**Hand-over after the visit to the furniture retailer**

They want a low display cabinet with sliding glass doors, for customers in small living rooms who show crockery and ornaments and have no space for doors that swing out. They expect to sell 5,000 a year.

- **Room:** at most 1,200 mm wide, 420 mm deep and 700 mm high. Two people carry it upstairs, so at most 30 kg.
- **Contents:** two tiers, for pieces up to 230 mm tall and plates up to 270 mm across. Each shelf takes 8 kg in each half of the cabinet and may sag 2 mm at most. The goods should be seen from the front and both ends, against white. The outside is black.
- **Access:** a 450 mm wide tray should go in flat at either half of the front.
- **Top:** a lamp or a small television, up to 20 kg, left there for years. The doors must still run.
- **Doors:** a fingertip moves them with less than 10 N, and that finger must not get caught between the doors. A door must stay in place when someone drags it outwards by its handle with 130 N.
- **Children:** a 200 N forward pull at the top edge must not bring the cabinet over.
- **Glass:** it must break safely, and the owner must be able to change a pane without undoing any joinery.
- **Delivery:** it ships flat. The owner puts it together with a screwdriver, but won't glaze or adjust anything.

The shop price is about 400 dollars, which leaves us 170 dollars to make it.

We are a board-furniture shop with a router and a spray room. We have no moulder or tenoner, and metal and plastic parts come from outside.

## Design

**What the loads and the tray ask for**

Two tiers of 230 mm fit under 700 mm; three would need 690 mm before any board is counted. The cases that set sizes are 8 kg on a shelf, 20 kg left on the top, 130 N outwards at a door's handle and 200 N forwards at the top edge. The tray wants wide openings, and the finger rule limits how far doors may pass each other.

**Two doors and a divider**

Three doors on three tracks would open wider, but they add half as many glazed frames, wheels and guides again, and a second band of stiles across the view. With 170 dollars to spend I take two doors, each 515 wide and 522 high, in a 1,026 mm opening. Doors 540 wide would overlap by 60 mm when shut and put their 55 mm meeting stiles almost in line, but they wouldn't open far enough for the tray. These overlap by 10 mm, so the stiles make a band 100 mm wide, which hides the divider and more of the view.

One shelf across the whole width would be 1,022 mm long. In 15 mm MDF (E about 2,500 MPa), 16 kg and its own weight would bend it 5 × 191 N × 1,022³ / (384 × 2,500 × 85,800) = 12 mm. A divider cuts the shelf to 501.5 mm, and the same sum with 8 kg gives 0.7 mm. Each tier is then 258 mm high and the shelves are 305 mm deep.

**Board that can be cut anywhere**

The frames need rebates, slots and pockets. Coated chipboard would show its core at each cut, and solid wood costs more and suits a shop with a moulder. Painted MDF serves the cost aim: 15 mm for the case, 18 mm for the doors and plinth, 3 mm for the back. The divider and the back's inner face are sprayed white, the back's rear face and edges black like the rest. With no tenoner, frame joints are dowelled, two dowels each. Rails are cut back at their ends to fill the stiles' rebates, so those rebates run straight through.

**Doors that stand on the bottom**

Hanging the doors would load the one board that already carries the television. With a quarter in hand, 25 kg spread over one 505 mm bay bends the top 5 × 250 × 505³ / (384 × 2,500 × 100,700) = 1.7 mm, and creep may double that. So each door stands on two 24 mm acetal wheels in a PVC track, and 5 mm stays free above it.

At the top, a fixed tab in a groove half the board's thickness, 7.5 mm, needs 3 mm of lift to get the wheels out of the track. That leaves 4.5 mm engaged and only 3 mm for sag. A sprung acetal tab does better: it reaches 6 mm into a 6 mm groove, follows the top down and can be pressed in by 10 mm. The owner presses the tabs down, lifts the door 3.5 mm and drops the wheels into the track, without tools.

Wheels and tabs sit in the same nylon housing, eight to a cabinet, so one mould makes 40,000 a year. The housing is 10 mm wide. Its 10.6 mm mortise leaves 3.7 mm of an 18 mm rail on each side; a 15 mm rail would keep only 2.2 mm.

**A handle that the other door can't reach**

The doors run 23 mm apart, which leaves 5 mm between their faces. A knob is gripped from its sides, and the room for those fingers would come off the openings. So each outer stile takes a flush cup for one fingertip, with a flange that stands 1.5 mm proud. The cup is 67 by 17 mm and 11 mm deep. It is die-cast in zinc with 1.5 mm walls, plated black and glued into a routed pocket, 5 mm nearer the door's outer edge than the stile's middle.

If the doors ran from side to side, 505 mm, the rear cup would slide behind the front door with the finger still in it. Stops on the case would prevent that only while the front door is shut. So two MDF blocks stand on the rear door's face, about 120 mm above and below the pull. Their rubber bumpers catch the front door's edge 19 mm short of the cup, wherever the two doors stand, and either door opens 455 mm.

The blocks are glued on bare. A 3 kg door that meets them at 0.5 m/s and stops in 1 mm puts about 375 N on each, 9 mm above its 40 × 60 mm of glue. That is 0.2 MPa, where MDF bears about 0.5.

**Glass the owner can change**

Panes are bought cut and tempered, 3 mm thick, as plain rectangles. Each lies against a front lip with 1 mm of room at every edge, centred by dabs of silicone. Pinned wooden beads would need tools and touching up. A soft TPE strip with a barbed tongue pushes into a slot behind the glass and pulls out again, and one extruded section serves all six panes. In the doors a cross of half-lapped bars lies in front of one whole pane, which is cheaper than four small ones.

**Base, joints and wall**

The plinth stands 12 mm proud at the front and ends. Its front and end rails are rebated under the bottom's edge, mitred where they meet and backed by pine blocks. A pine bearer under the divider joins the long rails. Six nylon glides carry the cabinet.

Uprights meet top and bottom with bought 15 mm cams and 6 mm dowels: the cams pull tight and the dowels take shear. The back, held by 17 screws, keeps the case square.

Empty, the cabinet resists about 265 N × 0.166 m = 44 Nm, so 73 N at the top edge tips it. A deeper base can't close that gap within 420 mm. Two straps, screwed through the back into the top's rear edge, go to the wall.

**Order of assembly**

1. In the shop, the base, side frames and door frames are glued bare and sprayed whole, the rear door's frame with its stop blocks on.
2. Panes and strips go in, then the pulls, wheels and guides. Tracks, feet and bumpers are fitted.
3. At home, the sides and divider go onto the base and their cams are turned; the top follows.
4. The case is squared and the back and straps are screwed on.
5. Pins and shelves go in, then the rear door and the front door. The straps are fixed to the wall.

**Check against the brief**

- **Size:** met, 1,080 × 374 × 606 mm within 1,200 × 420 × 700 mm.
- **Mass:** met, about 27 kg of the 30 kg allowed (sheets 15, glass 4.1, the rest about 7.5).
- **Contents:** met, 258 mm high for pieces of 230 mm and 305 mm deep for plates of 270 mm.
- **Shelf:** met by calculation only with the 8 kg spread out, 0.7 mm, or about 1.5 mm if creep doubles it. One pile of plates in the middle gives about 1.1 mm, which creep could bring to 2.2 mm, past the 2 mm limit. The shelves must therefore go from 15 to 18 mm, which brings that down to about 1.3 mm.
- **Tray:** met, 455 mm for a 450 mm tray at either half with the other door shut. With the finger kept clear, doors 540 mm wide with their cups in the middle of the stile would open only 425 mm. Each door is 25 mm narrower, with its cup 5 mm nearer the outer edge, which gives 425 + 25 + 5 = 455 mm. The price is the wider band of meeting stiles across the view.
- **Finger:** met wherever the two doors stand. With stops on the case, the rear pull could still run behind the edge of a partly open front door, and a front door being opened could strike a finger in the rear pull. The blocks on the rear door's face keep that edge 19 mm from the cup in both cases.
- **Sliding force:** met by calculation, about 3 N where 10 N is the limit: two guides at 4 N with friction 0.25, plus the axles. Under a sagged top the springs press harder and it rises to about 4 N. Through the stop blocks one door can push the other along, and the finger then moves both, 2 × 4 = 8 N.
- **Top:** to be tested. About 3.3 mm of lasting sag at 25 kg, spread over one bay, fits the 5 mm gap. So does 20 kg on a lamp's foot in mid-bay: 196 × 505³ / (48 × 2,500 × 100,700) = 2.1 mm, or 4.2 mm with creep. A lasting load on the front edge alone bends the top further, and that case is still open: its sag must be worked out, and the top made thicker if it closes the gap. The top may need unloading before a door lifts out.
- **130 N outwards:** to be tested. The nearer guide and wheel take about 80 N each.
- **Tipping:** missed without the straps. With them, 200 N puts about 65 N on each 50 kg strap if it pulls level, or about 105 N if it runs straight down the back; the screws in the top's edge and the owner's wall fixing are to be tested.
- **Glass:** met, tempered, with strips that pull out; a knife cuts the silicone dabs.
- **Colour and view:** met. The goods are seen against the white back from the front, and from the glazed ends against the divider, which is white for that reason. The outside is black, with the pulls plated and the back's rear face and 3 mm edges sprayed to match; only the screw heads in the back are bright.
- **Flat delivery:** it ships flat, but the owner must push the case square until the back's holes meet their pilots, since nothing else locates the back before it is screwed on. That is adjusting, so this need is missed until the back gets a rebate or pegs to locate it. The wall fixings may also need a drill, which the retailer has yet to be asked about.
- **Cost:** not costed; parts, spraying and labour must be priced against the 170 dollars before release. Painted MDF, two doors, the shared housing and the single strip section serve it.

design.py (build123d, millimetres) builds the pieces and their assembly, and ends with product, the parts list, where each made piece names the folder of its shop programs. Its other words: bodies: what moves as one, the first standing still; joins: how the copies of a body hold; joints: a tree, each at 0 in the pose drawn; stops: copies that meet at the end of a range; couples: gears, screws, belts and cables; followers: pushed along until they touch; springs: their two ends; order: each copy with the way it comes from, and how far; show: about six seconds of the product at work; carries: the load of its use; yearly: how many are made in a year; spec: the ratings, loads, sizes and flows of such a product. Part 1 of 2:

FILE: design.py
"""Low display cabinet with two bypass sliding glass doors."""
from collections import namedtuple
from math import degrees

from build123d import *


# Case
WIDTH, DEPTH, HEIGHT = 1056, 356, 606  # over the sides; floor to top
BOARD = 15
OVERHANG = 2  # of the top, at the front and the ends
TOP_CORNER, TOP_ROUND = 2, 1.5
EASE = 0.6  # broken edges
SETBACK = 50  # divider and shelves stand behind both doors
SHELF_GAP = 2  # at each end
NOTCH_L, NOTCH_W, NOTCH_DEEP = 9, 6, 2.5  # under a shelf, over each pin
BACK_T, BACK_INSET = 3, 1
STRAP_L, STRAP_W, STRAP_T, STRAP_X, STRAP_SCREW_L = 200, 14, 1.2, 265, 30  # anti-tip straps

# Plinth
PLINTH_H, PLINTH_T, PLINTH_OUT = 57, 18, 12
BEVEL_RUN, BEVEL_DROP = 9, 8
FOOT_D, FOOT_H, FOOT_X, FOOT_Y = 15, 3, 513, 282  # three under the front rail, one under each end rail
STEM_D, STEM_L = 5, 9  # a foot's ribbed stem is tapped into its rail
BATTEN = 36  # width of corner blocks and bearer
BLOCK_STAGGER = 6  # a block's two screws pass above and below its middle
BEARER_SCREW_Y, SINK = 70, 3  # the bearer's screws, and how deep their heads are sunk
BEARER_DOWEL_X = 8

# Glazed frames
STILE = 55
SIDE_RAIL, MIDDLE_RAIL, SIDE_LIP = 53, 50, 6
DOOR_W, DOOR_T, DOOR_RAIL, DOOR_LIP = 515, 18, 60, 9
MUNTIN = 22
REBATE = 7  # for the glass, on the inner face of every frame
GLASS, GLASS_ROOM = 3, 1
STRIP_H, STRIP_WALL, STRIP_TONGUE, STRIP_ROOM = 6, 1.4, 3.5, 1
SQUEEZE = 0.3  # of the strip's barbs in their slot, and of its lip on the glass
SLOT_W, SLOT_DEEP = 2, 4  # takes the glazing strip's tongue
TENON = 4  # at the muntins' ends
FIT, JOINT, PLAY = 0.2, 0.4, 0.6  # room round axles and cams, in the muntins' joints, and round what is let into a board
CORNER = 3  # of routed pockets

# Sliding doors
DOOR_Y, DOOR_PITCH = 5, 23  # face of the front door; from door to door
GAP_BELOW, GAP_ABOVE = 4, 5
AJAR = 3
PULL_L, PULL_W, PULL_WALL, PULL_CORNER, PULL_ROUND = 93, 36, 1.5, 2.5, 0.8
PULL_Y, FINGER_ROOM = 22.5, 19  # from the door's outer edge to the cup's middle; from the rear cup to the front door
CUP_L, CUP_W, CUP_DEEP, CUP_ROUND = 67, 17, 11, 2
CUP_DRAFT, CUP_ROOT = 2, 0.4  # draft, and fillet behind the flange
TRACK_W = 8
TRACK_WALL, TRACK_DEEP = 1.2, 3
WHEEL_D, WHEEL_W, WHEEL_WALL = 24, 5, 2
AXLE_D, TIGHT = 3, 0.1  # axles and guide pins are pressed into their housings
HOUSING_L, HOUSING_W, HOUSING_H, HOUSING_WALL, HOUSING_ROOT = 34, 10, 32, 2, 0.4  # for rollers and guides alike
DRAFT, ROUND = 0.5, 0.6  # of the plastic mouldings
EAR_L, EAR_T, EAR_SCREW_X = 60, 2.5, 24
GATE_FLAT = 0.6  # off one ear's tip, so that the gate's vestige clears the mortise
GEAR_X = 160  # rollers and guides, from the door's middle
GUIDE_PLAY, GUIDE_WALL, GUIDE_NOSE = 0.3, 2.4, 1.5
GUIDE_TRAVEL, GUIDE_RISE = 10, 1.5  # a guide can be pressed down, and can follow the top up, by so much
SPRING_D, SPRING_WIRE, SPRING_COILS, SPRING_FREE = 5, 0.5, 13, 27  # 4 N as fitted
PIP_D, PIP_H = 3.4, 2  # one in each end of the spring
GROOVE_L, GROOVE_W, GROOVE_DEEP = 880, 6.3, 6  # under the top
STOP_L, STOP_W = 60, 40  # two blocks on the rear door's face catch the front door's edge short of the rear pull
STOP_BUMPER = 9  # on a block, from the door's face
BUMPER_D, BUMPER_H, BUMPER_Z = 10, 3, 200  # two where each door shuts, and one on each block

# Fittings: 15 mm cams with 24 mm bolts, 5 mm shelf pins, beech dowels
CAM_D, CAM_B, CAM_INSET = 15, 24, 18
CAM_H, CAM_HOLE, CAM_TURN = 11.5, 12, 95
BOLT_BORE, BOLT_REACH, BOLT_PILOT, BOLT_THREAD, BOLT_IN = 8, 20, 5, 6.2, 11
DOWEL_D, DOOR_DOWEL_D, DOWEL_L, DOWEL_IN = 6, 8, 30, 10
SIDE_DOWELS, MIDDLE_DOWELS, DOOR_DOWELS = (12, 32), (-8, 8), (14, 38)  # across each rail
SIDE_DOWEL_X, DIVIDER_CAM_IN, DIVIDER_DOWEL_IN = 80, 37, 69
PIN_D, PIN_IN, PIN_INSET = 5, 6.5, 22
SCREW_D, SCREW_L, SCREW_PILOT, SCREW_CLEAR = 3, 16, 2, 3.5
LONG_SCREW_D, LONG_SCREW_L, LONG_PILOT, LONG_CLEAR = 3.5, 50, 2.5, 4
BACK_SCREW_X, BACK_SCREW_Z = (160, 370), (-180, 0, 180)
SPARE = 1  # a blind hole is this much deeper than what goes in

# Sizes that follow
FLOOR_Z, CEILING_Z = FOOT_H + PLINTH_H, HEIGHT - BOARD
SIDE_H, MID_Z = CEILING_Z - FLOOR_Z, (CEILING_Z + FLOOR_Z) / 2
SIDE_X, OPENING = (WIDTH - BOARD) / 2, WIDTH - 2 * BOARD
TOP_L, TOP_W = WIDTH + 2 * OVERHANG, DEPTH + OVERHANG
SHELF_L, SHELF_W = (OPENING - BOARD) / 2 - 2 * SHELF_GAP, DEPTH - SETBACK - SPARE
PIN_Y = (SETBACK + PIN_INSET, SETBACK + SHELF_W - PIN_INSET)  # a shelf fits either way round
BACK_W, BACK_H = WIDTH - 2 * BACK_INSET, SIDE_H + 2 * (BOARD - BACK_INSET)
PLINTH_L, PLINTH_W, UNDER_H = WIDTH + 2 * PLINTH_OUT, DEPTH + PLINTH_OUT, PLINTH_H - BOARD
WELL_L, WELL_W, WELL_Y = PLINTH_L - 2 * PLINTH_T, PLINTH_W - 2 * PLINTH_T, (DEPTH - PLINTH_OUT) / 2
SIDE_LIGHT = (DEPTH - 2 * STILE, (SIDE_H - 2 * SIDE_RAIL - MIDDLE_RAIL) / 2)
DOOR_H = SIDE_H - GAP_BELOW - GAP_ABOVE
DOOR_LIGHT = (DOOR_W - 2 * STILE, DOOR_H - 2 * DOOR_RAIL)
SIDE_RAIL_L, DOOR_RAIL_L = SIDE_LIGHT[0] + 2 * REBATE, DOOR_LIGHT[0] + 2 * REBATE
TRAVEL = OPENING - DOOR_W - 2 * BUMPER_H
DOOR_X, CATCH = TRAVEL / 2, PULL_Y + CUP_W / 2 + FINGER_ROOM  # the front door is caught so far inside the rear door's outer edge
RUN = TRAVEL - CATCH - AJAR  # of either door, while the other stays where it is drawn
TRACK_Y = [DOOR_Y + DOOR_T / 2 + k * DOOR_PITCH for k in (0, 1)]
TRACK_L, TRACK_H = OPENING - 2 * CORNER, TRACK_DEEP + TRACK_WALL
AXLE_Z = WHEEL_D / 2 - TRACK_DEEP - GAP_BELOW  # inside the door's edge
CAVITY_L, CAVITY_W, CAVITY_H = HOUSING_L - 2 * HOUSING_WALL, HOUSING_W - 2 * HOUSING_WALL, HOUSING_H - HOUSING_WALL
GUIDE_OUT, GUIDE_IN = GAP_ABOVE + GROOVE_DEEP, CAVITY_H - GUIDE_TRAVEL - SPARE / 2  # outside and inside its housing
SPRING_Z = AXLE_Z + AXLE_D / 2 + GUIDE_RISE + GUIDE_WALL  # the spring's seat in the guide
SPRING_L = CAVITY_H - SPRING_Z
PULL_POCKET = (CUP_L + 2 * (PULL_WALL + CUP_ROOT), CUP_W + 2 * (PULL_WALL + CUP_ROOT), CUP_DEEP + PLAY)
PULL_POCKET_CORNER = PULL_CORNER + PULL_WALL
PIN_DROP = (BOARD + PIN_D) / 2 - NOTCH_DEEP  # below the shelf's middle
SIDE_DOWEL_Z = [s * (SIDE_H / 2 - v) for s in (-1, 1) for v in SIDE_DOWELS] + list(MIDDLE_DOWELS)
DOOR_DOWEL_Z = [s * (DOOR_H / 2 - v) for s in (-1, 1) for v in DOOR_DOWELS]
SIDE_CAM_Y, SIDE_DOWEL_Y = (CAM_INSET, DEPTH - CAM_INSET), (DEPTH / 2 - SIDE_DOWEL_X, DEPTH / 2 + SIDE_DOWEL_X)
DIVIDER_CAM_Y = (SETBACK + DIVIDER_CAM_IN, DEPTH - DIVIDER_CAM_IN)
DIVIDER_DOWEL_Y = (SETBACK + DIVIDER_DOWEL_IN, DEPTH - DIVIDER_DOWEL_IN)
BOLTS = [(x, y) for x in (-SIDE_X, 0, SIDE_X) for y in (SIDE_CAM_Y if x else DIVIDER_CAM_Y)]
DOWELS = [(x, y) for x in (-SIDE_X, 0, SIDE_X) for y in (SIDE_DOWEL_Y if x else DIVIDER_DOWEL_Y)]
BACK_EDGE_X, BACK_EDGE_Z = [s * x for s in (-1, 1) for x in BACK_SCREW_X], (SIDE_H + BOARD) / 2
BACK_SCREWS = ([(x, z) for x in (-SIDE_X, 0, SIDE_X) for z in BACK_SCREW_Z]
               + [(x, s * BACK_EDGE_Z) for x in BACK_EDGE_X for s in (-1, 1)])

LEFT, RIGHT = BOTH = (-1, 1)
UP, DOWN, TO_REAR, TO_FRONT = (0, 0, 1), (0, 0, -1), (0, 1, 0), (0, -1, 0)
BASE = (Align.CENTER, Align.CENTER, Align.MIN)
EDGE = (Align.CENTER, Align.MIN, Align.MIN)

# Hole patterns, each in its piece's own axes
Holes = namedtuple("Holes", "d depth along points")
HALF_DOWEL, EDGE_DOWEL = DOWEL_L / 2 + SPARE, DOWEL_L - DOWEL_IN + SPARE
BACK_PILOT = SCREW_L - BACK_T + SPARE


def panel_holes(z, along):
    """Top and bottom: cam bolts and dowels in the face, back screws in the rear edge."""
    return [Holes(BOLT_PILOT, BOLT_IN + SPARE, along, [(x, y, z) for x, y in BOLTS]),
            Holes(DOWEL_D, DOWEL_IN + SPARE, along, [(x, y, z) for x, y in DOWELS]),
            Holes(SCREW_PILOT, BACK_PILOT, TO_FRONT, [(x, DEPTH, BOARD / 2) for x in BACK_EDGE_X])]


def end_dowels(d, length, thick, across):
    return [Holes(d, HALF_DOWEL, (-s, 0, 0), [(s * length / 2, y, thick / 2) for y in across]) for s in BOTH]


def plinth_holes(well, feet):
    """A plinth rail takes one screw from the block at each end, and the stems of its feet."""
    points = [(s * (well - BATTEN) / 2, UNDER_H / 2 + s * BLOCK_STAGGER, PLINTH_T) for s in BOTH]
    return [Holes(LONG_PILOT, LONG_SCREW_L - BATTEN + SPARE, DOWN, points),
            Holes(STEM_D, STEM_L + SPARE, TO_REAR, [(x, 0, PLINTH_T / 2) for x in feet])]


def rear_stile_holes(hand):
    return SIDE_STILE_HOLES + [Holes(SCREW_PILOT, BACK_PILOT, TO_REAR, [(x, 0, BOARD / 2) for x in BACK_SCREW_Z]),
                               Holes(PIN_D, PIN_IN + 2 * SPARE, DOWN, [(hand * PIN_DROP, DEPTH - PIN_Y[1], BOARD)])]


def middle_rail_holes(hand):
    pin = (hand * (DEPTH / 2 - PIN_Y[0]), MIDDLE_RAIL / 2 - PIN_DROP, BOARD)
    return (end_dowels(DOWEL_D, SIDE_RAIL_L, BOARD, [MIDDLE_RAIL / 2 + v for v in MIDDLE_DOWELS])
            + [Holes(PIN_D, PIN_IN + 2 * SPARE, DOWN, [pin])])


TOP_HOLES = panel_holes(0, UP) + [
    Holes(LONG_PILOT, STRAP_SCREW_L - BACK_T, TO_FRONT, [(s * STRAP_X, DEPTH, BOARD / 2) for s in BOTH])]
BOTTOM_HOLES = panel_holes(BOARD, DOWN) + [
    Holes(LONG_PILOT, LONG_SCREW_L + SINK - UNDER_H + SPARE, UP, [(0, WELL_Y + s * BEARER_SCREW_Y, 0) for s in BOTH])]
DIVIDER_HOLES = [
    Holes(CAM_D, CAM_HOLE, DOWN, [(s * (SIDE_H / 2 - CAM_B), y, BOARD) for s in BOTH for y in DIVIDER_CAM_Y]),
    Holes(PIN_D, BOARD, DOWN, [(-PIN_DROP, y, BOARD) for y in PIN_Y]),
    Holes(SCREW_PILOT, BACK_PILOT, TO_FRONT, [(x, DEPTH, BOARD / 2) for x in BACK_SCREW_Z]),
    *[Holes(BOLT_BORE, BOLT_REACH, (-s, 0, 0), [(s * SIDE_H / 2, y, BOARD / 2) for y in DIVIDER_CAM_Y]) for s in BOTH],
    *[Holes(DOWEL_D, EDGE_DOWEL, (-s, 0, 0), [(s * SIDE_H / 2, y, BOARD / 2) for y in DIVIDER_DOWEL_Y]) for s in BOTH]]
SHELF_NOTCHES = [(s * SHELF_L / 2, y - SETBACK, 0) for s in BOTH for y in PIN_Y]
BACK_HOLES = [Holes(SCREW_CLEAR, BACK_T, DOWN, [(x, y, BACK_T) for x, y in BACK_SCREWS]),
              Holes(LONG_CLEAR, BACK_T, DOWN, [(s * STRAP_X, BACK_EDGE_Z, BACK_T) for s in BOTH])]
BEARER_SEAT = Holes(DOOR_DOWEL_D, DOWEL_IN + SPARE, DOWN, [(s * BEARER_DOWEL_X, UNDER_H / 2, PLINTH_T) for s in BOTH])
BEARER_HOLES = [Holes(DOOR_DOWEL_D, EDGE_DOWEL, (0, -e, 0), [(s * BEARER_DOWEL_X, e * WELL_W / 2, UNDER_H / 2) for s in BOTH])
                for e in BOTH]
PLINTH_FRONT_HOLES = plinth_holes(WELL_L, (-FOOT_X, 0, FOOT_X)) + [BEARER_SEAT]
PLINTH_REAR_HOLES = plinth_holes(WELL_L, [0]) + [BEARER_SEAT]
PLINTH_END_HOLES = {hand: plinth_holes(WELL_W, [hand * (WELL_Y - FOOT_Y)]) for hand in BOTH}
SIDE_STILE_HOLES = [
    Holes(CAM_D, CAM_HOLE, DOWN, [(s * (SIDE_H / 2 - CAM_B), CAM_INSET, BOARD) for s in BOTH]),
    Holes(DOWEL_D, REBATE + HALF_DOWEL, TO_FRONT, [(x, STILE, BOARD / 2) for x in SIDE_DOWEL_Z]),
    *[Holes(BOLT_BORE, BOLT_REACH, (-s, 0, 0), [(s * SIDE_H / 2, CAM_INSET, BOARD / 2)]) for s in BOTH]]
SIDE_RAIL_HOLES = end_dowels(DOWEL_D, SIDE_RAIL_L, BOARD, SIDE_DOWELS) + [
    Holes(DOWEL_D, EDGE_DOWEL, TO_REAR, [(s * SIDE_DOWEL_X, 0, BOARD / 2) for s in BOTH])]
DOOR_STILE_HOLES = [Holes(DOOR_DOWEL_D, REBATE + HALF_DOWEL, TO_FRONT, [(x, STILE, DOOR_T / 2) for x in DOOR_DOWEL_Z])]
DOOR_RAIL_HOLES = end_dowels(DOOR_DOWEL_D, DOOR_RAIL_L, DOOR_T, DOOR_DOWELS)
HOUSING_PILOTS = Holes(SCREW_PILOT, SCREW_L - EAR_T + SPARE, TO_REAR,
                       [(s * GEAR_X + e * EAR_SCREW_X, EAR_T, DOOR_T / 2) for s in BOTH for e in BOTH])


def drill(*patterns):
    for d, depth, along, points in patterns:
        with Locations(*[Plane(point, z_dir=along) for point in points]):
            Cylinder(d / 2, depth, align=BASE, mode=Mode.SUBTRACT)


# ---- Panels

def make_top():
    with BuildPart() as top:
        with BuildSketch():
            with Locations((0, DEPTH - TOP_W / 2)):
                RectangleRounded(TOP_L, TOP_W, TOP_CORNER)
        extrude(amount=BOARD)
        fillet(top.edges().group_by(Axis.Z)[-1], TOP_ROUND)
        chamfer(top.edges().group_by(Axis.Z)[0], EASE)
        with BuildSketch():  # grooves for the door guides
            with Locations(*[(0, y) for y in TRACK_Y]):
                SlotOverall(GROOVE_L, GROOVE_W)
        extrude(amount=GROOVE_DEEP, mode=Mode.SUBTRACT)
        drill(*TOP_HOLES)
    return top.part


def make_bottom():
    with BuildPart() as bottom:
        Box(WIDTH, DEPTH, BOARD, align=EDGE)
        with BuildSketch(Plane.XY.offset(BOARD)):  # grooves for the tracks
            with Locations(*[(0, y) for y in TRACK_Y]):
                RectangleRounded(OPENING, TRACK_W + PLAY, CORNER)
        extrude(amount=-TRACK_H, mode=Mode.SUBTRACT)
        drill(*BOTTOM_HOLES)
    return bottom.part


def make_divider():
    with BuildPart() as divider:
        with Locations((0, SETBACK)):
            Box(SIDE_H, DEPTH - SETBACK, BOARD, align=EDGE)
        chamfer(divider.edges().filter_by(Axis.X).group_by(Axis.Y)[0], EASE)
        drill(*DIVIDER_HOLES)
    return divider.part


def make_shelf():
    with BuildPart() as shelf:
        Box(SHELF_L, SHELF_W, BOARD, align=EDGE)
        chamfer(shelf.edges().filter_by(Axis.X), EASE)
        with BuildSketch():  # the pins lie in these, so the shelf can't slide into a door's way
            with Locations(*SHELF_NOTCHES):
                SlotOverall(2 * NOTCH_L, NOTCH_W)
        extrude(amount=NOTCH_DEEP, mode=Mode.SUBTRACT)
    return shelf.part


def make_back():
    with BuildPart() as back:
        Box(BACK_W, BACK_H, BACK_T, align=BASE)
        drill(*BACK_HOLES)
    return back.part


def make_stop_block():  # it lies on the rear door's pull stile at z = 0, and stands out along -z
    with BuildPart() as block:
        Box(STOP_L, STOP_W, BOARD, align=(Align.CENTER, Align.MIN, Align.MAX))
        chamfer(block.edges().group_by(Axis.Z)[0], EASE)
    return block.part


# ---- Plinth. Rails and frame members lie along x, with the outer edge at y = 0 and the show face at z = 0.

def plinth_rail(length, holes, mitres):
    with BuildPart() as rail:
        Box(length, PLINTH_H, PLINTH_T, align=EDGE)
        with BuildSketch(Plane.YZ):
            Polygon((PLINTH_H - BEVEL_DROP, 0), (PLINTH_H, 0), (PLINTH_H, BEVEL_RUN), align=None)
            with Locations((UNDER_H, PLINTH_OUT)):  # rebate, glued tight to the bottom's edge
                Rectangle(BOARD, PLINTH_T - PLINTH_OUT, align=Align.MIN)
        extrude(amount=length / 2, both=True, mode=Mode.SUBTRACT)
        for s in mitres:
            split(bisect_by=Plane((s * length / 2, 0, 0), z_dir=(-s, 0, -1)))
        drill(*holes)
    return rail.part


def make_plinth_front():
    return plinth_rail(PLINTH_L, PLINTH_FRONT_HOLES, BOTH)


def make_plinth_left():
    return plinth_rail(PLINTH_W, PLINTH_END_HOLES[LEFT], [LEFT])


def make_plinth_right():
    return plinth_rail(PLINTH_W, PLINTH_END_HOLES[RIGHT], [RIGHT])


def make_plinth_rear():
    with BuildPart() as rail:
        Box(WELL_L, UNDER_H, PLINTH_T, align=EDGE)
        drill(*PLINTH_REAR_HOLES)
    return rail.part


BLOCK_SCREWS = [Plane((BATTEN / 2, 0, UNDER_H / 2 - BLOCK_STAGGER), z_dir=(1, 0, 0)),
                Plane((0, BATTEN / 2, UNDER_H / 2 + BLOCK_STAGGER), z_dir=(0, 1, 0))]


def make_corner_block():
    with BuildPart() as block:
        Box(BATTEN, BATTEN, UNDER_H, align=BASE)
        with Locations(*BLOCK_SCREWS):
            CounterSinkHole(LONG_CLEAR / 2, LONG_SCREW_D, BATTEN, 90)
    return block.part


BEARER_SCREWS = [Plane((0, s * BEARER_SCREW_Y, SINK), z_dir=DOWN) for s in BOTH]


def make_bearer():  # dowelled between the long rails, it carries the divider
    with BuildPart() as bearer:
        Box(BATTEN, WELL_W, UNDER_H, align=BASE)
        with Locations(*[screw.offset(SINK) for screw in BEARER_SCREWS]):
            CounterSinkHole(LONG_CLEAR / 2, LONG_SCREW_D + SINK, UNDER_H, 90)
        drill(*BEARER_HOLES)
    return bearer.part


# ---- Glazed frames

def frame_bar(length, width, thick, lip, coped=False, both_edges=False):
    """Rebated for the glass and slotted for its strip. A rail's coped ends fill the stiles' rebates."""
    with BuildPart() as bar:
        with BuildSketch(Plane.YZ):
            Rectangle(width, thick, align=Align.MIN)
            for y, inward in [(width, -1), (0, 1)] if both_edges else [(width, -1)]:
                with Locations((y, (lip + thick) / 2)):
                    Rectangle(2 * REBATE, thick - lip, mode=Mode.SUBTRACT)
                with Locations((y + inward * REBATE, lip + GLASS + SLOT_W / 2)):
                    Rectangle(2 * SLOT_DEEP, SLOT_W, mode=Mode.SUBTRACT)
        extrude(amount=length / 2, both=True)
        if coped:
            with Locations(*[(s * length / 2, 0) for s in BOTH]):
                Box(2 * REBATE, width, lip, align=EDGE, mode=Mode.SUBTRACT)
        chamfer(bar.edges().group_by(Axis.Z)[0], EASE)
    return bar.part


def make_front_stile():
    with BuildPart() as stile:
        add(frame_bar(SIDE_H, STILE, BOARD, SIDE_LIP))
        drill(*SIDE_STILE_HOLES)
    return stile.part


def rear_stile(hand):
    with BuildPart() as stile:
        add(frame_bar(SIDE_H, STILE, BOARD, SIDE_LIP))
        drill(*rear_stile_holes(hand))
    return stile.part


def make_left_rear_stile():
    return rear_stile(LEFT)


def make_right_rear_stile():
    return rear_stile(RIGHT)


def make_side_rail():
    with BuildPart() as rail:
        add(frame_bar(SIDE_RAIL_L, SIDE_RAIL, BOARD, SIDE_LIP, coped=True))
        drill(*SIDE_RAIL_HOLES)
    return rail.part

def middle_rail(hand):
    with BuildPart() as rail:
        add(frame_bar(SIDE_RAIL_L, MIDDLE_RAIL, BOARD, SIDE_LIP, coped=True, both_edges=True))
        drill(*middle_rail_holes(hand))
    return rail.part


def make_left_middle_rail():
    return middle_rail(LEFT)


def make_right_middle_rail():
    return middle_rail(RIGHT)


def door_bar(length, width, coped):
    with BuildPart() as bar:
        add(frame_bar(length, width, DOOR_T, DOOR_LIP, coped))
        with BuildSketch(Plane.XY.offset(DOOR_LIP)):  # notch for a muntin's tenon
            with Locations((0, width)):
                RectangleRounded(MUNTIN + JOINT, 2 * REBATE, CORNER)
        extrude(amount=-DOOR_LIP / 2, mode=Mode.SUBTRACT)
        drill(*(DOOR_RAIL_HOLES if coped else DOOR_STILE_HOLES))
    return bar.part

def make_meeting_stile():
    return door_bar(DOOR_H, STILE, coped=False)


def make_pull_stile():
    length, width, deep = PULL_POCKET
    with BuildPart() as stile:
        add(make_meeting_stile())
        with BuildSketch():
            with Locations((0, PULL_Y)):
                RectangleRounded(length, width, PULL_POCKET_CORNER)
        extrude(amount=deep, mode=Mode.SUBTRACT)
    return stile.part


def make_door_rail():
    """Top and bottom rail are alike."""
    with BuildPart() as rail:
        add(door_bar(DOOR_RAIL_L, DOOR_RAIL, coped=True))
        for length, deep in (EAR_L, EAR_T), (HOUSING_L, HOUSING_H + SPARE):  # mortises for the housings
            with BuildSketch(Plane.XZ):
                with Locations(*[(s * GEAR_X, DOOR_T / 2) for s in BOTH]):
                    SlotOverall(length + PLAY, HOUSING_W + PLAY)
            extrude(amount=-deep, mode=Mode.SUBTRACT)
        drill(HOUSING_PILOTS)
    return rail.part


def muntin(light, lap_z):
    between = light - JOINT  # from shoulder to shoulder
    with BuildPart() as bar:
        Box(between + 2 * TENON, MUNTIN, DOOR_LIP, align=BASE)
        with GridLocations(between + TENON, 0, 2, 1):  # tenons
            Box(TENON, MUNTIN, DOOR_LIP / 2, align=BASE, mode=Mode.SUBTRACT)
        chamfer(bar.edges().group_by(Axis.Z)[0].filter_by(Axis.X), EASE)
        with Locations((0, 0, lap_z)):  # half lap
            Box(MUNTIN + JOINT, MUNTIN, DOOR_LIP / 2, align=BASE, mode=Mode.SUBTRACT)
    return bar.part


def make_upright_muntin():
    return muntin(DOOR_LIGHT[1], DOOR_LIP / 2)


def make_cross_muntin():
    return muntin(DOOR_LIGHT[0], 0)


# Extruded sections. The glazing strip's tongue has two barbs a side, and only its lip touches the glass
TONGUE_LOW, TONGUE_HIGH = (SLOT_W - STRIP_WALL) / 2, (SLOT_W + STRIP_WALL) / 2
BARBS = [(STRIP_TONGUE * (k / 7 - 1), out) for k, out in [(0, False), (3, True), (3, False), (6, True), (6, False)]]
STRIP_SECTION = [*[(y, -SQUEEZE if out else TONGUE_LOW) for y, out in BARBS],
                 (REBATE - STRIP_WALL, TONGUE_LOW), (REBATE - STRIP_WALL / 2, -SQUEEZE), (REBATE, -SQUEEZE),
                 (REBATE, STRIP_H), (0, STRIP_H), (0, STRIP_H - STRIP_WALL),
                 (REBATE - STRIP_WALL, STRIP_H - STRIP_WALL), (REBATE - STRIP_WALL, TONGUE_HIGH),
                 *[(y, SLOT_W + SQUEEZE if out else TONGUE_HIGH) for y, out in BARBS[::-1]]]
TRACK_SECTION = [(s * y, z) for s in (1, -1) for y, z in [
    (TRACK_W / 2, 0), (TRACK_W / 2, TRACK_H), (TRACK_W / 2 - TRACK_WALL, TRACK_H), (TRACK_W / 2 - TRACK_WALL, TRACK_WALL)][::s]]
DOOR_STRIPS = (DOOR_RAIL_L - STRIP_ROOM, DOOR_LIGHT[1] - STRIP_ROOM)  # along the rails, along the stiles
SIDE_STRIPS = (SIDE_RAIL_L - STRIP_ROOM, SIDE_LIGHT[1] - STRIP_ROOM)


def profile(section, length):
    with BuildPart() as bar:
        with BuildSketch(Plane.YZ):
            Polygon(*section, align=None)
        extrude(amount=length / 2, both=True)
    return bar.part


def make_side_rail_strip():
    return profile(STRIP_SECTION, SIDE_STRIPS[0])


def make_side_stile_strip():
    return profile(STRIP_SECTION, SIDE_STRIPS[1])


def make_door_rail_strip():
    return profile(STRIP_SECTION, DOOR_STRIPS[0])


def make_door_stile_strip():
    return profile(STRIP_SECTION, DOOR_STRIPS[1])


def make_track():
    return profile(TRACK_SECTION, TRACK_L)


# ---- Door fittings

def make_pull():
    """The flange lies on the stile at z = 0, and the cup goes in along +z."""
    with BuildPart() as pull:
        with BuildSketch():
            RectangleRounded(CUP_L + 2 * PULL_WALL, CUP_W + 2 * PULL_WALL, PULL_POCKET_CORNER)
        extrude(amount=CUP_DEEP, taper=CUP_DRAFT)
        fillet(pull.edges().group_by(Axis.Z)[-1], CUP_ROUND + PULL_WALL)
        with BuildSketch():
            RectangleRounded(PULL_L, PULL_W, PULL_CORNER)
        extrude(amount=-PULL_WALL)
        fillet(pull.faces().filter_by(Plane.XY).sort_by(Axis.Z)[1].inner_wires()[0].edges(), CUP_ROOT)
        with BuildSketch(Plane.XY.offset(-PULL_WALL)):
            RectangleRounded(CUP_L, CUP_W, PULL_CORNER)
        extrude(amount=CUP_DEEP, taper=CUP_DRAFT, mode=Mode.SUBTRACT)
        fillet(pull.faces().filter_by(Plane.XY).sort_by(Axis.Z)[-2].edges(), CUP_ROUND)
        fillet(pull.edges().group_by(Axis.Z)[0], PULL_ROUND)
    return pull.part


def make_roller_housing():  # it holds a wheel, or a guide and its spring
    with BuildPart() as housing:
        with BuildSketch():
            SlotOverall(EAR_L, HOUSING_W)
        extrude(amount=EAR_T)
        split(bisect_by=Plane.YZ.offset(EAR_L / 2 - GATE_FLAT), keep=Keep.BOTTOM)
        with BuildSketch(Plane.XY.offset(EAR_T)):
            SlotOverall(HOUSING_L, HOUSING_W)
        extrude(amount=HOUSING_H - EAR_T, taper=DRAFT)
        fillet(housing.edges().group_by(Axis.Z)[-1], HOUSING_WALL)
        with BuildSketch():
            SlotOverall(CAVITY_L, CAVITY_W)
        extrude(amount=CAVITY_H, taper=DRAFT, mode=Mode.SUBTRACT)
        fillet(housing.faces().filter_by(Plane.XY).sort_by(Axis.Z)[-2].edges(), HOUSING_ROOT)
        with Locations(Plane((0, 0, CAVITY_H), z_dir=DOWN)):
            Cone(PIP_D / 2, PIP_D / 2 - ROUND, PIP_H, align=BASE)
        with Locations(*[Plane((s * EAR_SCREW_X, 0, 0), z_dir=DOWN) for s in BOTH]):
            CounterSinkHole(SCREW_CLEAR / 2, SCREW_D, EAR_T, 90)
        drill(Holes(AXLE_D - TIGHT, HOUSING_W, TO_REAR, [(0, -HOUSING_W / 2, AXLE_Z)]))
    return housing.part


def make_wheel():
    with BuildPart() as wheel:
        Cylinder(WHEEL_D / 2, WHEEL_W)
        fillet(wheel.edges().filter_by(GeomType.CIRCLE), ROUND)
        with BuildSketch(Plane.XY.offset(WHEEL_WALL / 2), Plane.XY.offset(-WHEEL_W / 2)):  # web between hub and rim
            Circle(WHEEL_D / 2 - WHEEL_WALL)
            Circle(AXLE_D / 2 + WHEEL_WALL, mode=Mode.SUBTRACT)
        extrude(amount=(WHEEL_W - WHEEL_WALL) / 2, mode=Mode.SUBTRACT)
        fillet(wheel.edges().filter_by(GeomType.CIRCLE).filter_by_position(Axis.Z, -WHEEL_WALL / 2 - FIT, WHEEL_WALL / 2 + FIT), ROUND)
        Hole((AXLE_D + FIT) / 2)
    return wheel.part


def make_guide():  # a sprung tab that rides in the top's groove; y runs into its housing from the mouth
    width, thick, window = CAVITY_L - GUIDE_PLAY, CAVITY_W - GUIDE_PLAY, SPRING_D + PLAY
    bay = (width - thick - window) / 2 - HOUSING_WALL
    with BuildPart() as guide:
        with BuildSketch(Plane.XZ.offset(GUIDE_OUT)):
            SlotOverall(width, thick)
        extrude(amount=-GUIDE_OUT - GUIDE_IN, taper=DRAFT)  # it narrows as the housing does
        fillet(guide.edges().group_by(Axis.Y)[0], GUIDE_NOSE)
        with BuildSketch(Plane.XY.offset(GUIDE_WALL / 2), Plane.XY.offset(-GUIDE_WALL / 2 - thick)):  # cored from both faces
            with Locations((0, (GUIDE_IN - GUIDE_OUT) / 2)), GridLocations(width - thick - bay, 0, 2, 1):
                RectangleRounded(bay, GUIDE_OUT + GUIDE_IN - 2 * GUIDE_WALL, GUIDE_NOSE)
            with Locations((0, GUIDE_WALL - GUIDE_OUT)):
                Rectangle(width - thick - bay, GUIDE_WALL, align=EDGE[:2])
        extrude(amount=thick, mode=Mode.SUBTRACT)
        fillet(guide.faces().filter_by(Plane.XY).edges(), ROUND)
        with BuildSketch():
            with Locations((0, AXLE_Z + (GUIDE_RISE - GUIDE_TRAVEL) / 2)):  # the pin in this slot keeps it captive
                SlotOverall(GUIDE_TRAVEL + GUIDE_RISE + AXLE_D, AXLE_D + JOINT, rotation=90)
            with Locations((0, SPRING_Z)):
                Rectangle(window, SPRING_L, align=EDGE[:2])
        extrude(amount=thick, both=True, mode=Mode.SUBTRACT)
        with Locations(Plane((0, SPRING_Z, 0), z_dir=TO_REAR)):
            Cone(PIP_D / 2, PIP_D / 2 - ROUND, PIP_H, align=BASE)
    return guide.part


def make_guide_spring():
    with BuildPart() as spring:
        Cylinder(SPRING_D / 2, SPRING_L, align=BASE)
        Hole(SPRING_D / 2 - SPRING_WIRE)
    return spring.part


# ---- Bought parts

def turned(*outline):
    with BuildPart() as part:
        with BuildSketch(Plane.XZ):
            Polygon(*outline, align=None)
        revolve(axis=Axis.Z)
    return part.part


def make_pane(light):
    with BuildPart() as pane:
        Box(*[size + 2 * (REBATE - GLASS_ROOM) for size in light], GLASS, align=BASE)
    return pane.part


def make_dowel(d, flute=0.4, lead=1):
    with BuildPart() as dowel:
        with BuildSketch():
            Circle(d / 2)
            with PolarLocations(d / 2, 2 * d, start_angle=90 / d):
                Circle(flute, mode=Mode.SUBTRACT)
        extrude(amount=DOWEL_L / 2, both=True)
        with Locations((0, 0, -DOWEL_L / 2)):
            add(make_rod(d + 2, DOWEL_L, lead + 1), mode=Mode.INTERSECT)
    return dowel.part


def make_rod(d, length, lead):
    with BuildPart() as rod:
        Cylinder(d / 2, length, align=BASE)
        chamfer(rod.edges().filter_by(GeomType.CIRCLE), lead)
    return rod.part


def make_wood_screw(d, length):
    return turned((0, -length), (0.1, -length), (d / 2, 1.2 * d - length), (d / 2, -d / 2), (d, 0), (0, 0))


def make_washer_screw(d, length, washer_d, washer_t=0.7, head_h=2):
    r, head_r = d / 2, 0.9 * d
    return turned((0, -length), (0.1, -length), (r, 1.2 * d - length), (r, 0), (washer_d / 2, 0),
                  (washer_d / 2, washer_t), (head_r, washer_t), (head_r - washer_t, head_h), (0, head_h))


def make_cam_bolt(out=22.4, head=6.8, head_h=2.5, neck=4, shank=6, collar=7.5, collar_t=1.5):
    under, r = out - head_h, BOLT_THREAD / 2
    return turned((0, -BOLT_IN), (r - 1, -BOLT_IN), (r, 2 - BOLT_IN), (r, 0), (collar / 2, 0), (collar / 2, collar_t),
                  (shank / 2, collar_t), (shank / 2, under - neck - 1), (neck / 2, under - neck), (neck / 2, under),
                  (head / 2, under + 0.5), (head / 2, out - 0.8), (head / 2 - 0.8, out), (0, out))


def make_cam(mouth=7.4, neck=4.6, track=5, throw=1.1, arc=200, roof=3, slot=(7.5, 1.3, 4.4)):
    """The face is at z = 0 and the mouth along +x; the off-centre track draws the bolt's head in."""
    with BuildPart() as cam:
        with Locations((0, 0, -CAM_H)):
            Cylinder((CAM_D - FIT) / 2, CAM_H, align=BASE)
            with Locations((throw, 0)):
                Cylinder(track, CAM_H - roof, align=BASE, mode=Mode.SUBTRACT)
            with Locations((CAM_D / 2, 0)):
                Box(CAM_D, mouth, CAM_H - BOARD / 2 + mouth / 2, align=BASE, mode=Mode.SUBTRACT)
        with BuildSketch(Plane.XZ):
            with Locations((CAM_D * 0.45, -BOARD / 2)):
                Rectangle(CAM_D / 2, neck)
        revolve(axis=Axis.Z, revolution_arc=arc, mode=Mode.SUBTRACT)
        for turn in 0, 90:
            Box(*slot, rotation=(0, 0, turn), mode=Mode.SUBTRACT)
    return cam.part


def make_shelf_pin(length=14, collar=7, collar_t=1.5):
    with BuildPart() as pin:
        with Locations((0, 0, -PIN_IN)):
            add(make_rod(PIN_D, length, 0.5))
        Cylinder(collar / 2, collar_t, align=BASE)
    return pin.part


def make_pad(d, h):
    return turned((0, -h), (d / 2 - 0.8, -h), (d / 2, 0), (0, 0))


def make_foot(ribs=3):
    r, pitch = (STEM_D + TIGHT) / 2, STEM_L / ribs
    stem = [point for k in range(ribs) for point in [(r, k * pitch), (r, (k + 0.6) * pitch), (r - 0.4, (k + 1) * pitch)]]
    return turned((0, -FOOT_H), (FOOT_D / 2 - 0.8, -FOOT_H), (FOOT_D / 2, 0), *stem, (0, STEM_L))


def make_strap():  # it hangs from its screw; the lower eye is for a screw in the wall
    with BuildPart() as strap:
        with BuildSketch():
            with Locations((0, (STRAP_W - STRAP_L) / 2)):
                SlotOverall(STRAP_L, STRAP_W, rotation=90)
            with Locations((0, 0), (0, STRAP_W - STRAP_L)):
                Circle(LONG_CLEAR / 2, mode=Mode.SUBTRACT)
        extrude(amount=STRAP_T)
    return strap.part


# ---- Places. A frame's axes: x across, y up, z from its show face inward.

def at(origin, z_dir, x_dir=None):
    return Plane(origin, x_dir=x_dir, z_dir=z_dir).location


def edge(turn, distance):
    """One edge of a frame: 0 is the lower, 180 the upper."""
    return Rot(0, 0, turn) * Pos(0, -distance)


def strips(centres, light, lip, turns):
    return [centre * edge(turn, light[turn in (0, 180)] / 2 + REBATE) * Pos(0, 0, lip + GLASS)
            for centre in centres for turn in turns]


SIDES = {hand: at((hand * WIDTH / 2, DEPTH / 2, MID_Z), (-hand, 0, 0), (0, -hand, 0)) for hand in BOTH}
SIDE_LIGHTS = [side * Pos(0, s * (MIDDLE_RAIL + SIDE_LIGHT[1]) / 2) for side in SIDES.values() for s in BOTH]
DOORS = {hand: at((x, y - DOOR_T / 2, FLOOR_Z + GAP_BELOW + DOOR_H / 2), TO_REAR, (-1, 0, 0))
         for hand, x, y in zip(BOTH, (AJAR - DOOR_X, DOOR_X), TRACK_Y)}
PULL_STILES = [door * edge(-90 * hand, DOOR_W / 2) for hand, door in DOORS.items()]
ROLLERS, GUIDES = [[door * at((s * GEAR_X, -way * DOOR_H / 2, DOOR_T / 2), (0, way, 0), (1, 0, 0))
                    for door in DOORS.values() for s in BOTH] for way in (1, -1)]
AXLES, GUIDE_PINS = [[housing * Pos(0, 0, AXLE_Z) * Rot(90, 0, 0) for housing in row] for row in (ROLLERS, GUIDES)]
EARS = [at((s * EAR_SCREW_X, 0, 0), DOWN) for s in BOTH]
BLOCKS = [Pos(sx * (WELL_L - BATTEN) / 2, WELL_Y + sy * (WELL_W - BATTEN) / 2, FOOT_H) * Rot(0, 0, 90 * k)
          for k, (sx, sy) in enumerate([(-1, -1), (1, -1), (1, 1), (-1, 1)])]
BEARER = Pos(0, WELL_Y, FOOT_H)
ENDS = [(FLOOR_Z, 1), (CEILING_Z, -1)]  # where the uprights end, and the way into them
FEET = ([(x, PLINTH_T / 2 - PLINTH_OUT) for x in (-FOOT_X, 0, FOOT_X)] + [(s * (PLINTH_L - PLINTH_T) / 2, FOOT_Y) for s in BOTH]
        + [(0, DEPTH - PLINTH_T / 2)])  # the last, under the rear rail, just behind the bearer
STOPS = [PULL_STILES[1] * Pos(s * BUMPER_Z, CATCH - BUMPER_H - STOP_W) for s in BOTH]
BUMPERS = ([at((hand * OPENING / 2, TRACK_Y[k], MID_Z + s * BUMPER_Z), (hand, 0, 0))
            for hand, k in [(LEFT, 0), (RIGHT, 1)] for s in BOTH]
           + [place * at((0, STOP_W, -STOP_BUMPER), TO_FRONT) for place in STOPS])
CAMS = [at((x + face * BOARD / 2, y, z + way * CAM_B), (face, 0, 0), (0, 0, -way))
        for z, way in ENDS for x, y in BOLTS for face in [1 if x < 0 else -1]]
PINS = [at((hand * x, y, MID_Z - PIN_DROP), (hand * way, 0, 0))
        for hand in BOTH for x, way in ((OPENING / 2, -1), (BOARD / 2, 1)) for y in PIN_Y]
BACK = at((0, DEPTH, MID_Z), TO_REAR, (-1, 0, 0))
STRAPS = [BACK * Pos(s * STRAP_X, BACK_EDGE_Z, BACK_T) for s in BOTH]

if __name__ == "__main__":
    shelf, stop, block, track = make_shelf(), make_stop_block(), make_corner_block(), make_track()
    front_stile, side_rail = make_front_stile(), make_side_rail()
    pull_stile, meeting_stile = make_pull_stile(), make_meeting_stile()
    door_rail, upright, cross = make_door_rail(), make_upright_muntin(), make_cross_muntin()
    side_pane, door_pane = make_pane(SIDE_LIGHT), make_pane(DOOR_LIGHT)
    side_long, side_short = make_side_rail_strip(), make_side_stile_strip()
    door_long, door_short = make_door_rail_strip(), make_door_stile_strip()
    pull, housing, wheel, guide, spring = make_pull(), make_roller_housing(), make_wheel(), make_guide(), make_guide_spring()
    dowel, door_dowel = make_dowel(DOWEL_D), make_dowel(DOOR_DOWEL_D)
    axle, cam, bolt, pin = make_rod(AXLE_D, HOUSING_W, 0.3), make_cam(), make_cam_bolt(), make_shelf_pin()
    ear_screw = make_wood_screw(SCREW_D, SCREW_L)
    long_screw = make_wood_screw(LONG_SCREW_D, LONG_SCREW_L)
    back_screw, strap_screw = make_washer_screw(SCREW_D, SCREW_L, 8), make_washer_screw(LONG_SCREW_D, STRAP_SCREW_L, 10)
    foot, bumper, strap = make_foot(), make_pad(BUMPER_D, BUMPER_H), make_strap()
    assembly = Compound(children=[
        Pos(0, 0, FLOOR_Z - BOARD) * make_bottom(),  # Bottom-1
        Pos(0, 0, CEILING_Z) * make_top(),  # Top-1
        at((BOARD / 2, 0, MID_Z), (-1, 0, 0), UP) * make_divider(),  # Divider-1
        *[Pos(s * (OPENING + BOARD) / 4, SETBACK, MID_Z - BOARD / 2) * shelf for s in BOTH],  # Shelf
        BACK * make_back(),  # Back-1
        at((0, -PLINTH_OUT, FOOT_H), TO_REAR, (-1, 0, 0)) * make_plinth_front(),  # Plinth front-1
        at((-PLINTH_L / 2, WELL_Y, FOOT_H), (1, 0, 0), TO_REAR) * make_plinth_left(),  # Plinth left-1
        at((PLINTH_L / 2, WELL_Y, FOOT_H), (-1, 0, 0), TO_FRONT) * make_plinth_right(),  # Plinth right-1
        at((0, DEPTH, FOOT_H), TO_FRONT, (1, 0, 0)) * make_plinth_rear(),  # Plinth rear-1
        BEARER * make_bearer(),  # Bearer-1
        *[BEARER * at(point, holes.along) * Pos(0, 0, DOWEL_L / 2 - DOWEL_IN) * door_dowel
          for holes in BEARER_HOLES for point in holes.points],  # Bearer dowel
        *[place * block for place in BLOCKS],  # Corner block

        *[place * hole.location * long_screw for place in BLOCKS for hole in BLOCK_SCREWS],  # Plinth screw
        *[BEARER * hole.location * long_screw for hole in BEARER_SCREWS],  # Plinth screw
        *[Pos(x, y, FOOT_H) * foot for x, y in FEET],  # Foot
        *[Pos(0, y, FLOOR_Z - TRACK_H) * track for y in TRACK_Y],  # Track
        *[place * stop for place in STOPS],  # Stop block
        *[place * bumper for place in BUMPERS],  # Bumper
        *[side * edge(90 * hand, DEPTH / 2) * front_stile for hand, side in SIDES.items()],  # Front stile
        SIDES[LEFT] * edge(90, DEPTH / 2) * make_left_rear_stile(),  # Left rear stile-1

        SIDES[RIGHT] * edge(-90, DEPTH / 2) * make_right_rear_stile(),  # Right rear stile-1
        *[side * edge(turn, SIDE_H / 2) * side_rail for side in SIDES.values() for turn in (0, 180)],  # Side rail
        SIDES[LEFT] * edge(0, MIDDLE_RAIL / 2) * make_left_middle_rail(),  # Left middle rail-1
        SIDES[RIGHT] * edge(0, MIDDLE_RAIL / 2) * make_right_middle_rail(),  # Right middle rail-1
        *[at((hand * SIDE_X, (DEPTH + s * SIDE_RAIL_L) / 2, MID_Z + z), TO_REAR) * dowel
          for hand in BOTH for s in BOTH for z in SIDE_DOWEL_Z],  # Side dowel
        *[light * Pos(0, 0, SIDE_LIP) * side_pane for light in SIDE_LIGHTS],  # Side pane
        *[place * side_long for place in strips(SIDE_LIGHTS, SIDE_LIGHT, SIDE_LIP, (0, 180))],  # Side rail strip
        *[place * side_short for place in strips(SIDE_LIGHTS, SIDE_LIGHT, SIDE_LIP, (90, -90))],  # Side stile strip
        *[place * pull_stile for place in PULL_STILES],  # Pull stile
        *[door * edge(90 * hand, DOOR_W / 2) * meeting_stile for hand, door in DOORS.items()],  # Meeting stile
        *[door * edge(180, DOOR_H / 2) * door_rail for door in DOORS.values()],  # Door top rail
        *[door * edge(0, DOOR_H / 2) * door_rail for door in DOORS.values()],  # Door bottom rail
        *[door * at((s * DOOR_RAIL_L / 2, z, DOOR_T / 2), (1, 0, 0)) * door_dowel
          for hand, door in DOORS.items() for s in (-hand, hand) for z in DOOR_DOWEL_Z],  # Door dowel
        *[door * Rot(0, 0, 90) * upright for door in DOORS.values()],  # Upright muntin
        *[door * cross for door in DOORS.values()],  # Cross muntin
        *[door * Pos(0, 0, DOOR_LIP) * door_pane for door in DOORS.values()],  # Door pane
        *[place * door_long for place in strips(DOORS.values(), DOOR_LIGHT, DOOR_LIP, (0, 180))],  # Door rail strip
        *[place * door_short for place in strips(DOORS.values(), DOOR_LIGHT, DOOR_LIP, (90, -90))],  # Door stile strip
        *[place * Pos(0, PULL_Y) * pull for place in PULL_STILES],  # Pull
        *[place * housing for place in ROLLERS],  # Roller housing
        *[place * wheel for place in AXLES],  # Wheel
        *[place * Pos(0, 0, -HOUSING_W / 2) * axle for place in AXLES],  # Axle
        *[place * ear * ear_screw for place in ROLLERS for ear in EARS],  # Roller screw
        *[place * housing for place in GUIDES],  # Guide housing
        *[place * Pos(0, 0, SPRING_Z) * spring for place in GUIDES],  # Guide spring
        *[place * Rot(90, 0, 0) * guide for place in GUIDES],  # Guide
        *[place * Pos(0, 0, -HOUSING_W / 2) * axle for place in GUIDE_PINS],  # Guide pin
        *[place * ear * ear_screw for place in GUIDES for ear in EARS],  # Guide screw
        *[at((x, y, z), (0, 0, way)) * bolt for z, way in ENDS for x, y in BOLTS],  # Cam bolt
        *[Pos(x, y, z + way * (DOWEL_L / 2 - DOWEL_IN)) * dowel for z, way in ENDS for x, y in DOWELS],  # Case dowel
        *[place * Rot(0, 0, -CAM_TURN) * cam for place in CAMS],  # Cam
        *[place * pin for place in PINS],  # Shelf pin
        *[BACK * Pos(x, y, BACK_T) * back_screw for x, y in BACK_SCREWS],  # Back screw
        *[place * strap for place in STRAPS],  # Wall strap
        *[place * Pos(0, 0, STRAP_T) * strap_screw for place in STRAPS],  # Strap screw
    ])


# ---- The product

def named(piece, count, k=0):
    """The names of the k-th run of so many copies."""
    return [f"{piece}-{k * count + n + 1}" for n in range(count)]


def put(copies, way, travel=40):
    return {"put": [copies] if isinstance(copies, str) else copies, "from": list(way), "travel": travel}


def joined(kind, copies, *others):
    return [[copy, other, kind] for copy in copies for other in others]


def glazing(kind, k, across, inward):
    """A pane lies on its lip, centred by dabs of silicone at its edges. The strips push dry into their slots, and pull out again."""
    ways = [Vector(UP), Vector(DOWN), -Vector(across), Vector(across)]
    copies = named(f"{kind} rail strip", 2, k) + named(f"{kind} stile strip", 2, k)
    return [put(f"{kind} pane-{k + 1}", inward)] + [
        {"put": [copy], "path": [list(way * 2 * SLOT_DEEP), list(Vector(inward) * 30)]} for copy, way in zip(copies, ways)]


def sprayed(name, steps):
    """A frame is glued up from bare members, sanded, and sprayed black as one before anything is fitted to it."""
    return [{"group": f"{name}, glued bare, then sprayed", "steps": steps}, {"put": [f"@{name}, glued bare, then sprayed"]}]


def side_frame(k, hand, name, bumpers):
    """The steps and joins of one side."""
    front, rear, middle = f"Front stile-{k + 1}", f"{name} rear stile-1", f"{name} middle rail-1"
    lower, upper = named("Side rail", 2, k)
    dowels, inward = [named("Side dowel", 6, 2 * k + n) for n in (0, 1)], (-hand, 0, 0)
    frame = [{"put": [front]}, put(dowels[0], TO_REAR), put([lower, middle, upper], TO_REAR), put(dowels[1], TO_REAR), put(rear, TO_REAR)]
    steps = [*sprayed(f"{name.lower()} frame", frame), *glazing("Side", 2 * k, (0, -hand, 0), inward),
             *glazing("Side", 2 * k + 1, (0, -hand, 0), inward), put(bumpers, inward)]
    joins = joined("glue", [lower, middle, upper] + named("Side pane", 2, k), front, rear) + joined("glue", bumpers, front)
    for stile, row in zip((front, rear), dowels):
        for dowel, rail in zip(row, (lower, lower, upper, upper, middle, middle)):
            joins += joined("glue", [dowel], stile, rail)
    joins += [[strip, rail, "clamp"] for strip, rail in zip(named("Side rail strip", 4, k), (lower, middle, middle, upper))]
    joins += [[strip, stile, "clamp"] for strip, stile in zip(named("Side stile strip", 4, k), 2 * (front, rear)[::hand])]
    return {"group": f"{name.lower()} side", "steps": steps}, joins


def door_frame(k, hand, name, blocks=(), bumpers=()):
    """The steps, joins and copies of one door. The rear one carries the stop blocks and their bumpers."""
    outer, inner, upper, lower, upright, cross, pull, pane = [f"{piece}-{k + 1}" for piece in (
        "Pull stile", "Meeting stile", "Door top rail", "Door bottom rail", "Upright muntin", "Cross muntin", "Pull", "Door pane")]
    dowels, away = [named("Door dowel", 4, 2 * k + n) for n in (0, 1)], (-hand, 0, 0)
    frame = [{"put": [outer]}, put(dowels[0], away), put([upper, lower], away), put(dowels[1], away), put(inner, away),
             put(upright, TO_REAR), put(cross, TO_REAR), *[put(block, TO_FRONT) for block in blocks]]
    steps = [*sprayed(f"{name} frame", frame), *glazing("Door", k, (-1, 0, 0), TO_REAR), put(pull, TO_FRONT),
             *[put(bumper, away) for bumper in bumpers]]
    joins = (joined("glue", [upper, lower, cross], outer, inner, upright) + joined("glue", [pane], upper, lower)
             + joined("glue", [pull, *blocks], outer) + [[bumper, block, "glue"] for bumper, block in zip(bumpers, blocks)])
    for stile, row in zip((outer, inner), dowels):
        for dowel, rail in zip(row, (lower, lower, upper, upper)):
            joins += joined("glue", [dowel], stile, rail)
    strips = named("Door rail strip", 2, k) + named("Door stile strip", 2, k)
    joins += [[strip, bar, "clamp"] for strip, bar in zip(strips, (lower, upper, *(inner, outer)[::hand]))]
    for n in 2 * k + 1, 2 * k + 2:
        roller = [{"put": [f"Roller housing-{n}"]}, put(f"Wheel-{n}", DOWN), put(f"Axle-{n}", TO_REAR)]
        guide = [{"put": [f"Guide housing-{n}"]}, put(f"Guide spring-{n}", UP), put(f"Guide-{n}", UP), put(f"Guide pin-{n}", TO_REAR)]
        steps += [{"group": f"roller {n}", "steps": roller}, put(f"@roller {n}", DOWN),
                  {"group": f"top guide {n}", "steps": guide}, put(f"@top guide {n}", UP)]
        joins += [[f"Axle-{n}", f"Roller housing-{n}", "press"], [f"Guide pin-{n}", f"Guide housing-{n}", "press"]]
    steps += [put(named("Roller screw", 4, k), DOWN), put(named("Guide screw", 4, k), UP)]
    copies = [outer, inner, upper, lower, upright, cross, pull, pane, *dowels[0], *dowels[1], *strips, *blocks, *bumpers,
              *named("Roller screw", 4, k), *named("Guide screw", 4, k),
              *[copy for piece in ("Roller housing", "Axle", "Guide housing", "Guide spring", "Guide pin") for copy in named(piece, 2, k)]]
    return {"group": name, "steps": steps}, joins, copies


def facing(place):
    return [round(v) for v in place.z_axis.direction]


def lock_cams(k):
    """Each cam goes in over its bolt's head, mouth first, and is turned tight."""
    return [{**put(copy, facing(place), 20), "turn": {"at": list(place.position), "axis": facing(place), "angle": CAM_TURN}}
            for copy, place in zip(named("Cam", 6, k), CAMS[6 * k:])]


def made(material, finish, *names, **more):
    return {name: {"folder": name.lower().replace(" ", "_"), "material": material, "finish": finish, **more} for name in names}


def bought(name, material, finish, **more):
    return {"bought": name, "material": material, "finish": finish, **more}


def wood_thread(d, pitch, length):
    return [{"male": True, "d": d, "pitch": -pitch, "from": [0, 0, 0], "to": [0, 0, -length]}]


left_side, left_joins = side_frame(0, LEFT, "Left", named("Bumper", 2))
right_side, right_joins = side_frame(1, RIGHT, "Right", named("Bumper", 2, 1))
front_door, front_joins, front_copies = door_frame(0, LEFT, "front door")
rear_door, rear_joins, rear_copies = door_frame(1, RIGHT, "rear door", named("Stop block", 2), named("Bumper", 2, 2))
PLINTH = ["Plinth front-1", "Plinth right-1", "Plinth rear-1", "Plinth left-1"]
LIFT_IN = [[0, 0, TRACK_DEEP + SPARE / 2], [0, -80, 0]]
GEAR = [(n, ("front door", "rear door")[n > 2]) for n in range(1, 5)]  # each wheel and guide, with its door
base = [{"put": ["Bottom-1"]}, put("Plinth front-1", TO_FRONT), put(named("Bearer dowel", 2), TO_REAR), put("Bearer-1", TO_REAR),
        put(named("Bearer dowel", 2, 1), TO_REAR), put("Plinth rear-1", TO_REAR),
        put("Plinth left-1", (-1, 0, 0)), put("Plinth right-1", (1, 0, 0)), put(named("Corner block", 4), DOWN, 70),
        *[put(copy, facing(place), 60) for copy, place in
          zip(named("Plinth screw", 8), [block * hole.location for block in BLOCKS for hole in BLOCK_SCREWS])],
        put(named("Plinth screw", 2, 4), DOWN, 60)]

product = {
    "name": "Sliding door display cabinet",
    "yearly": 5000,
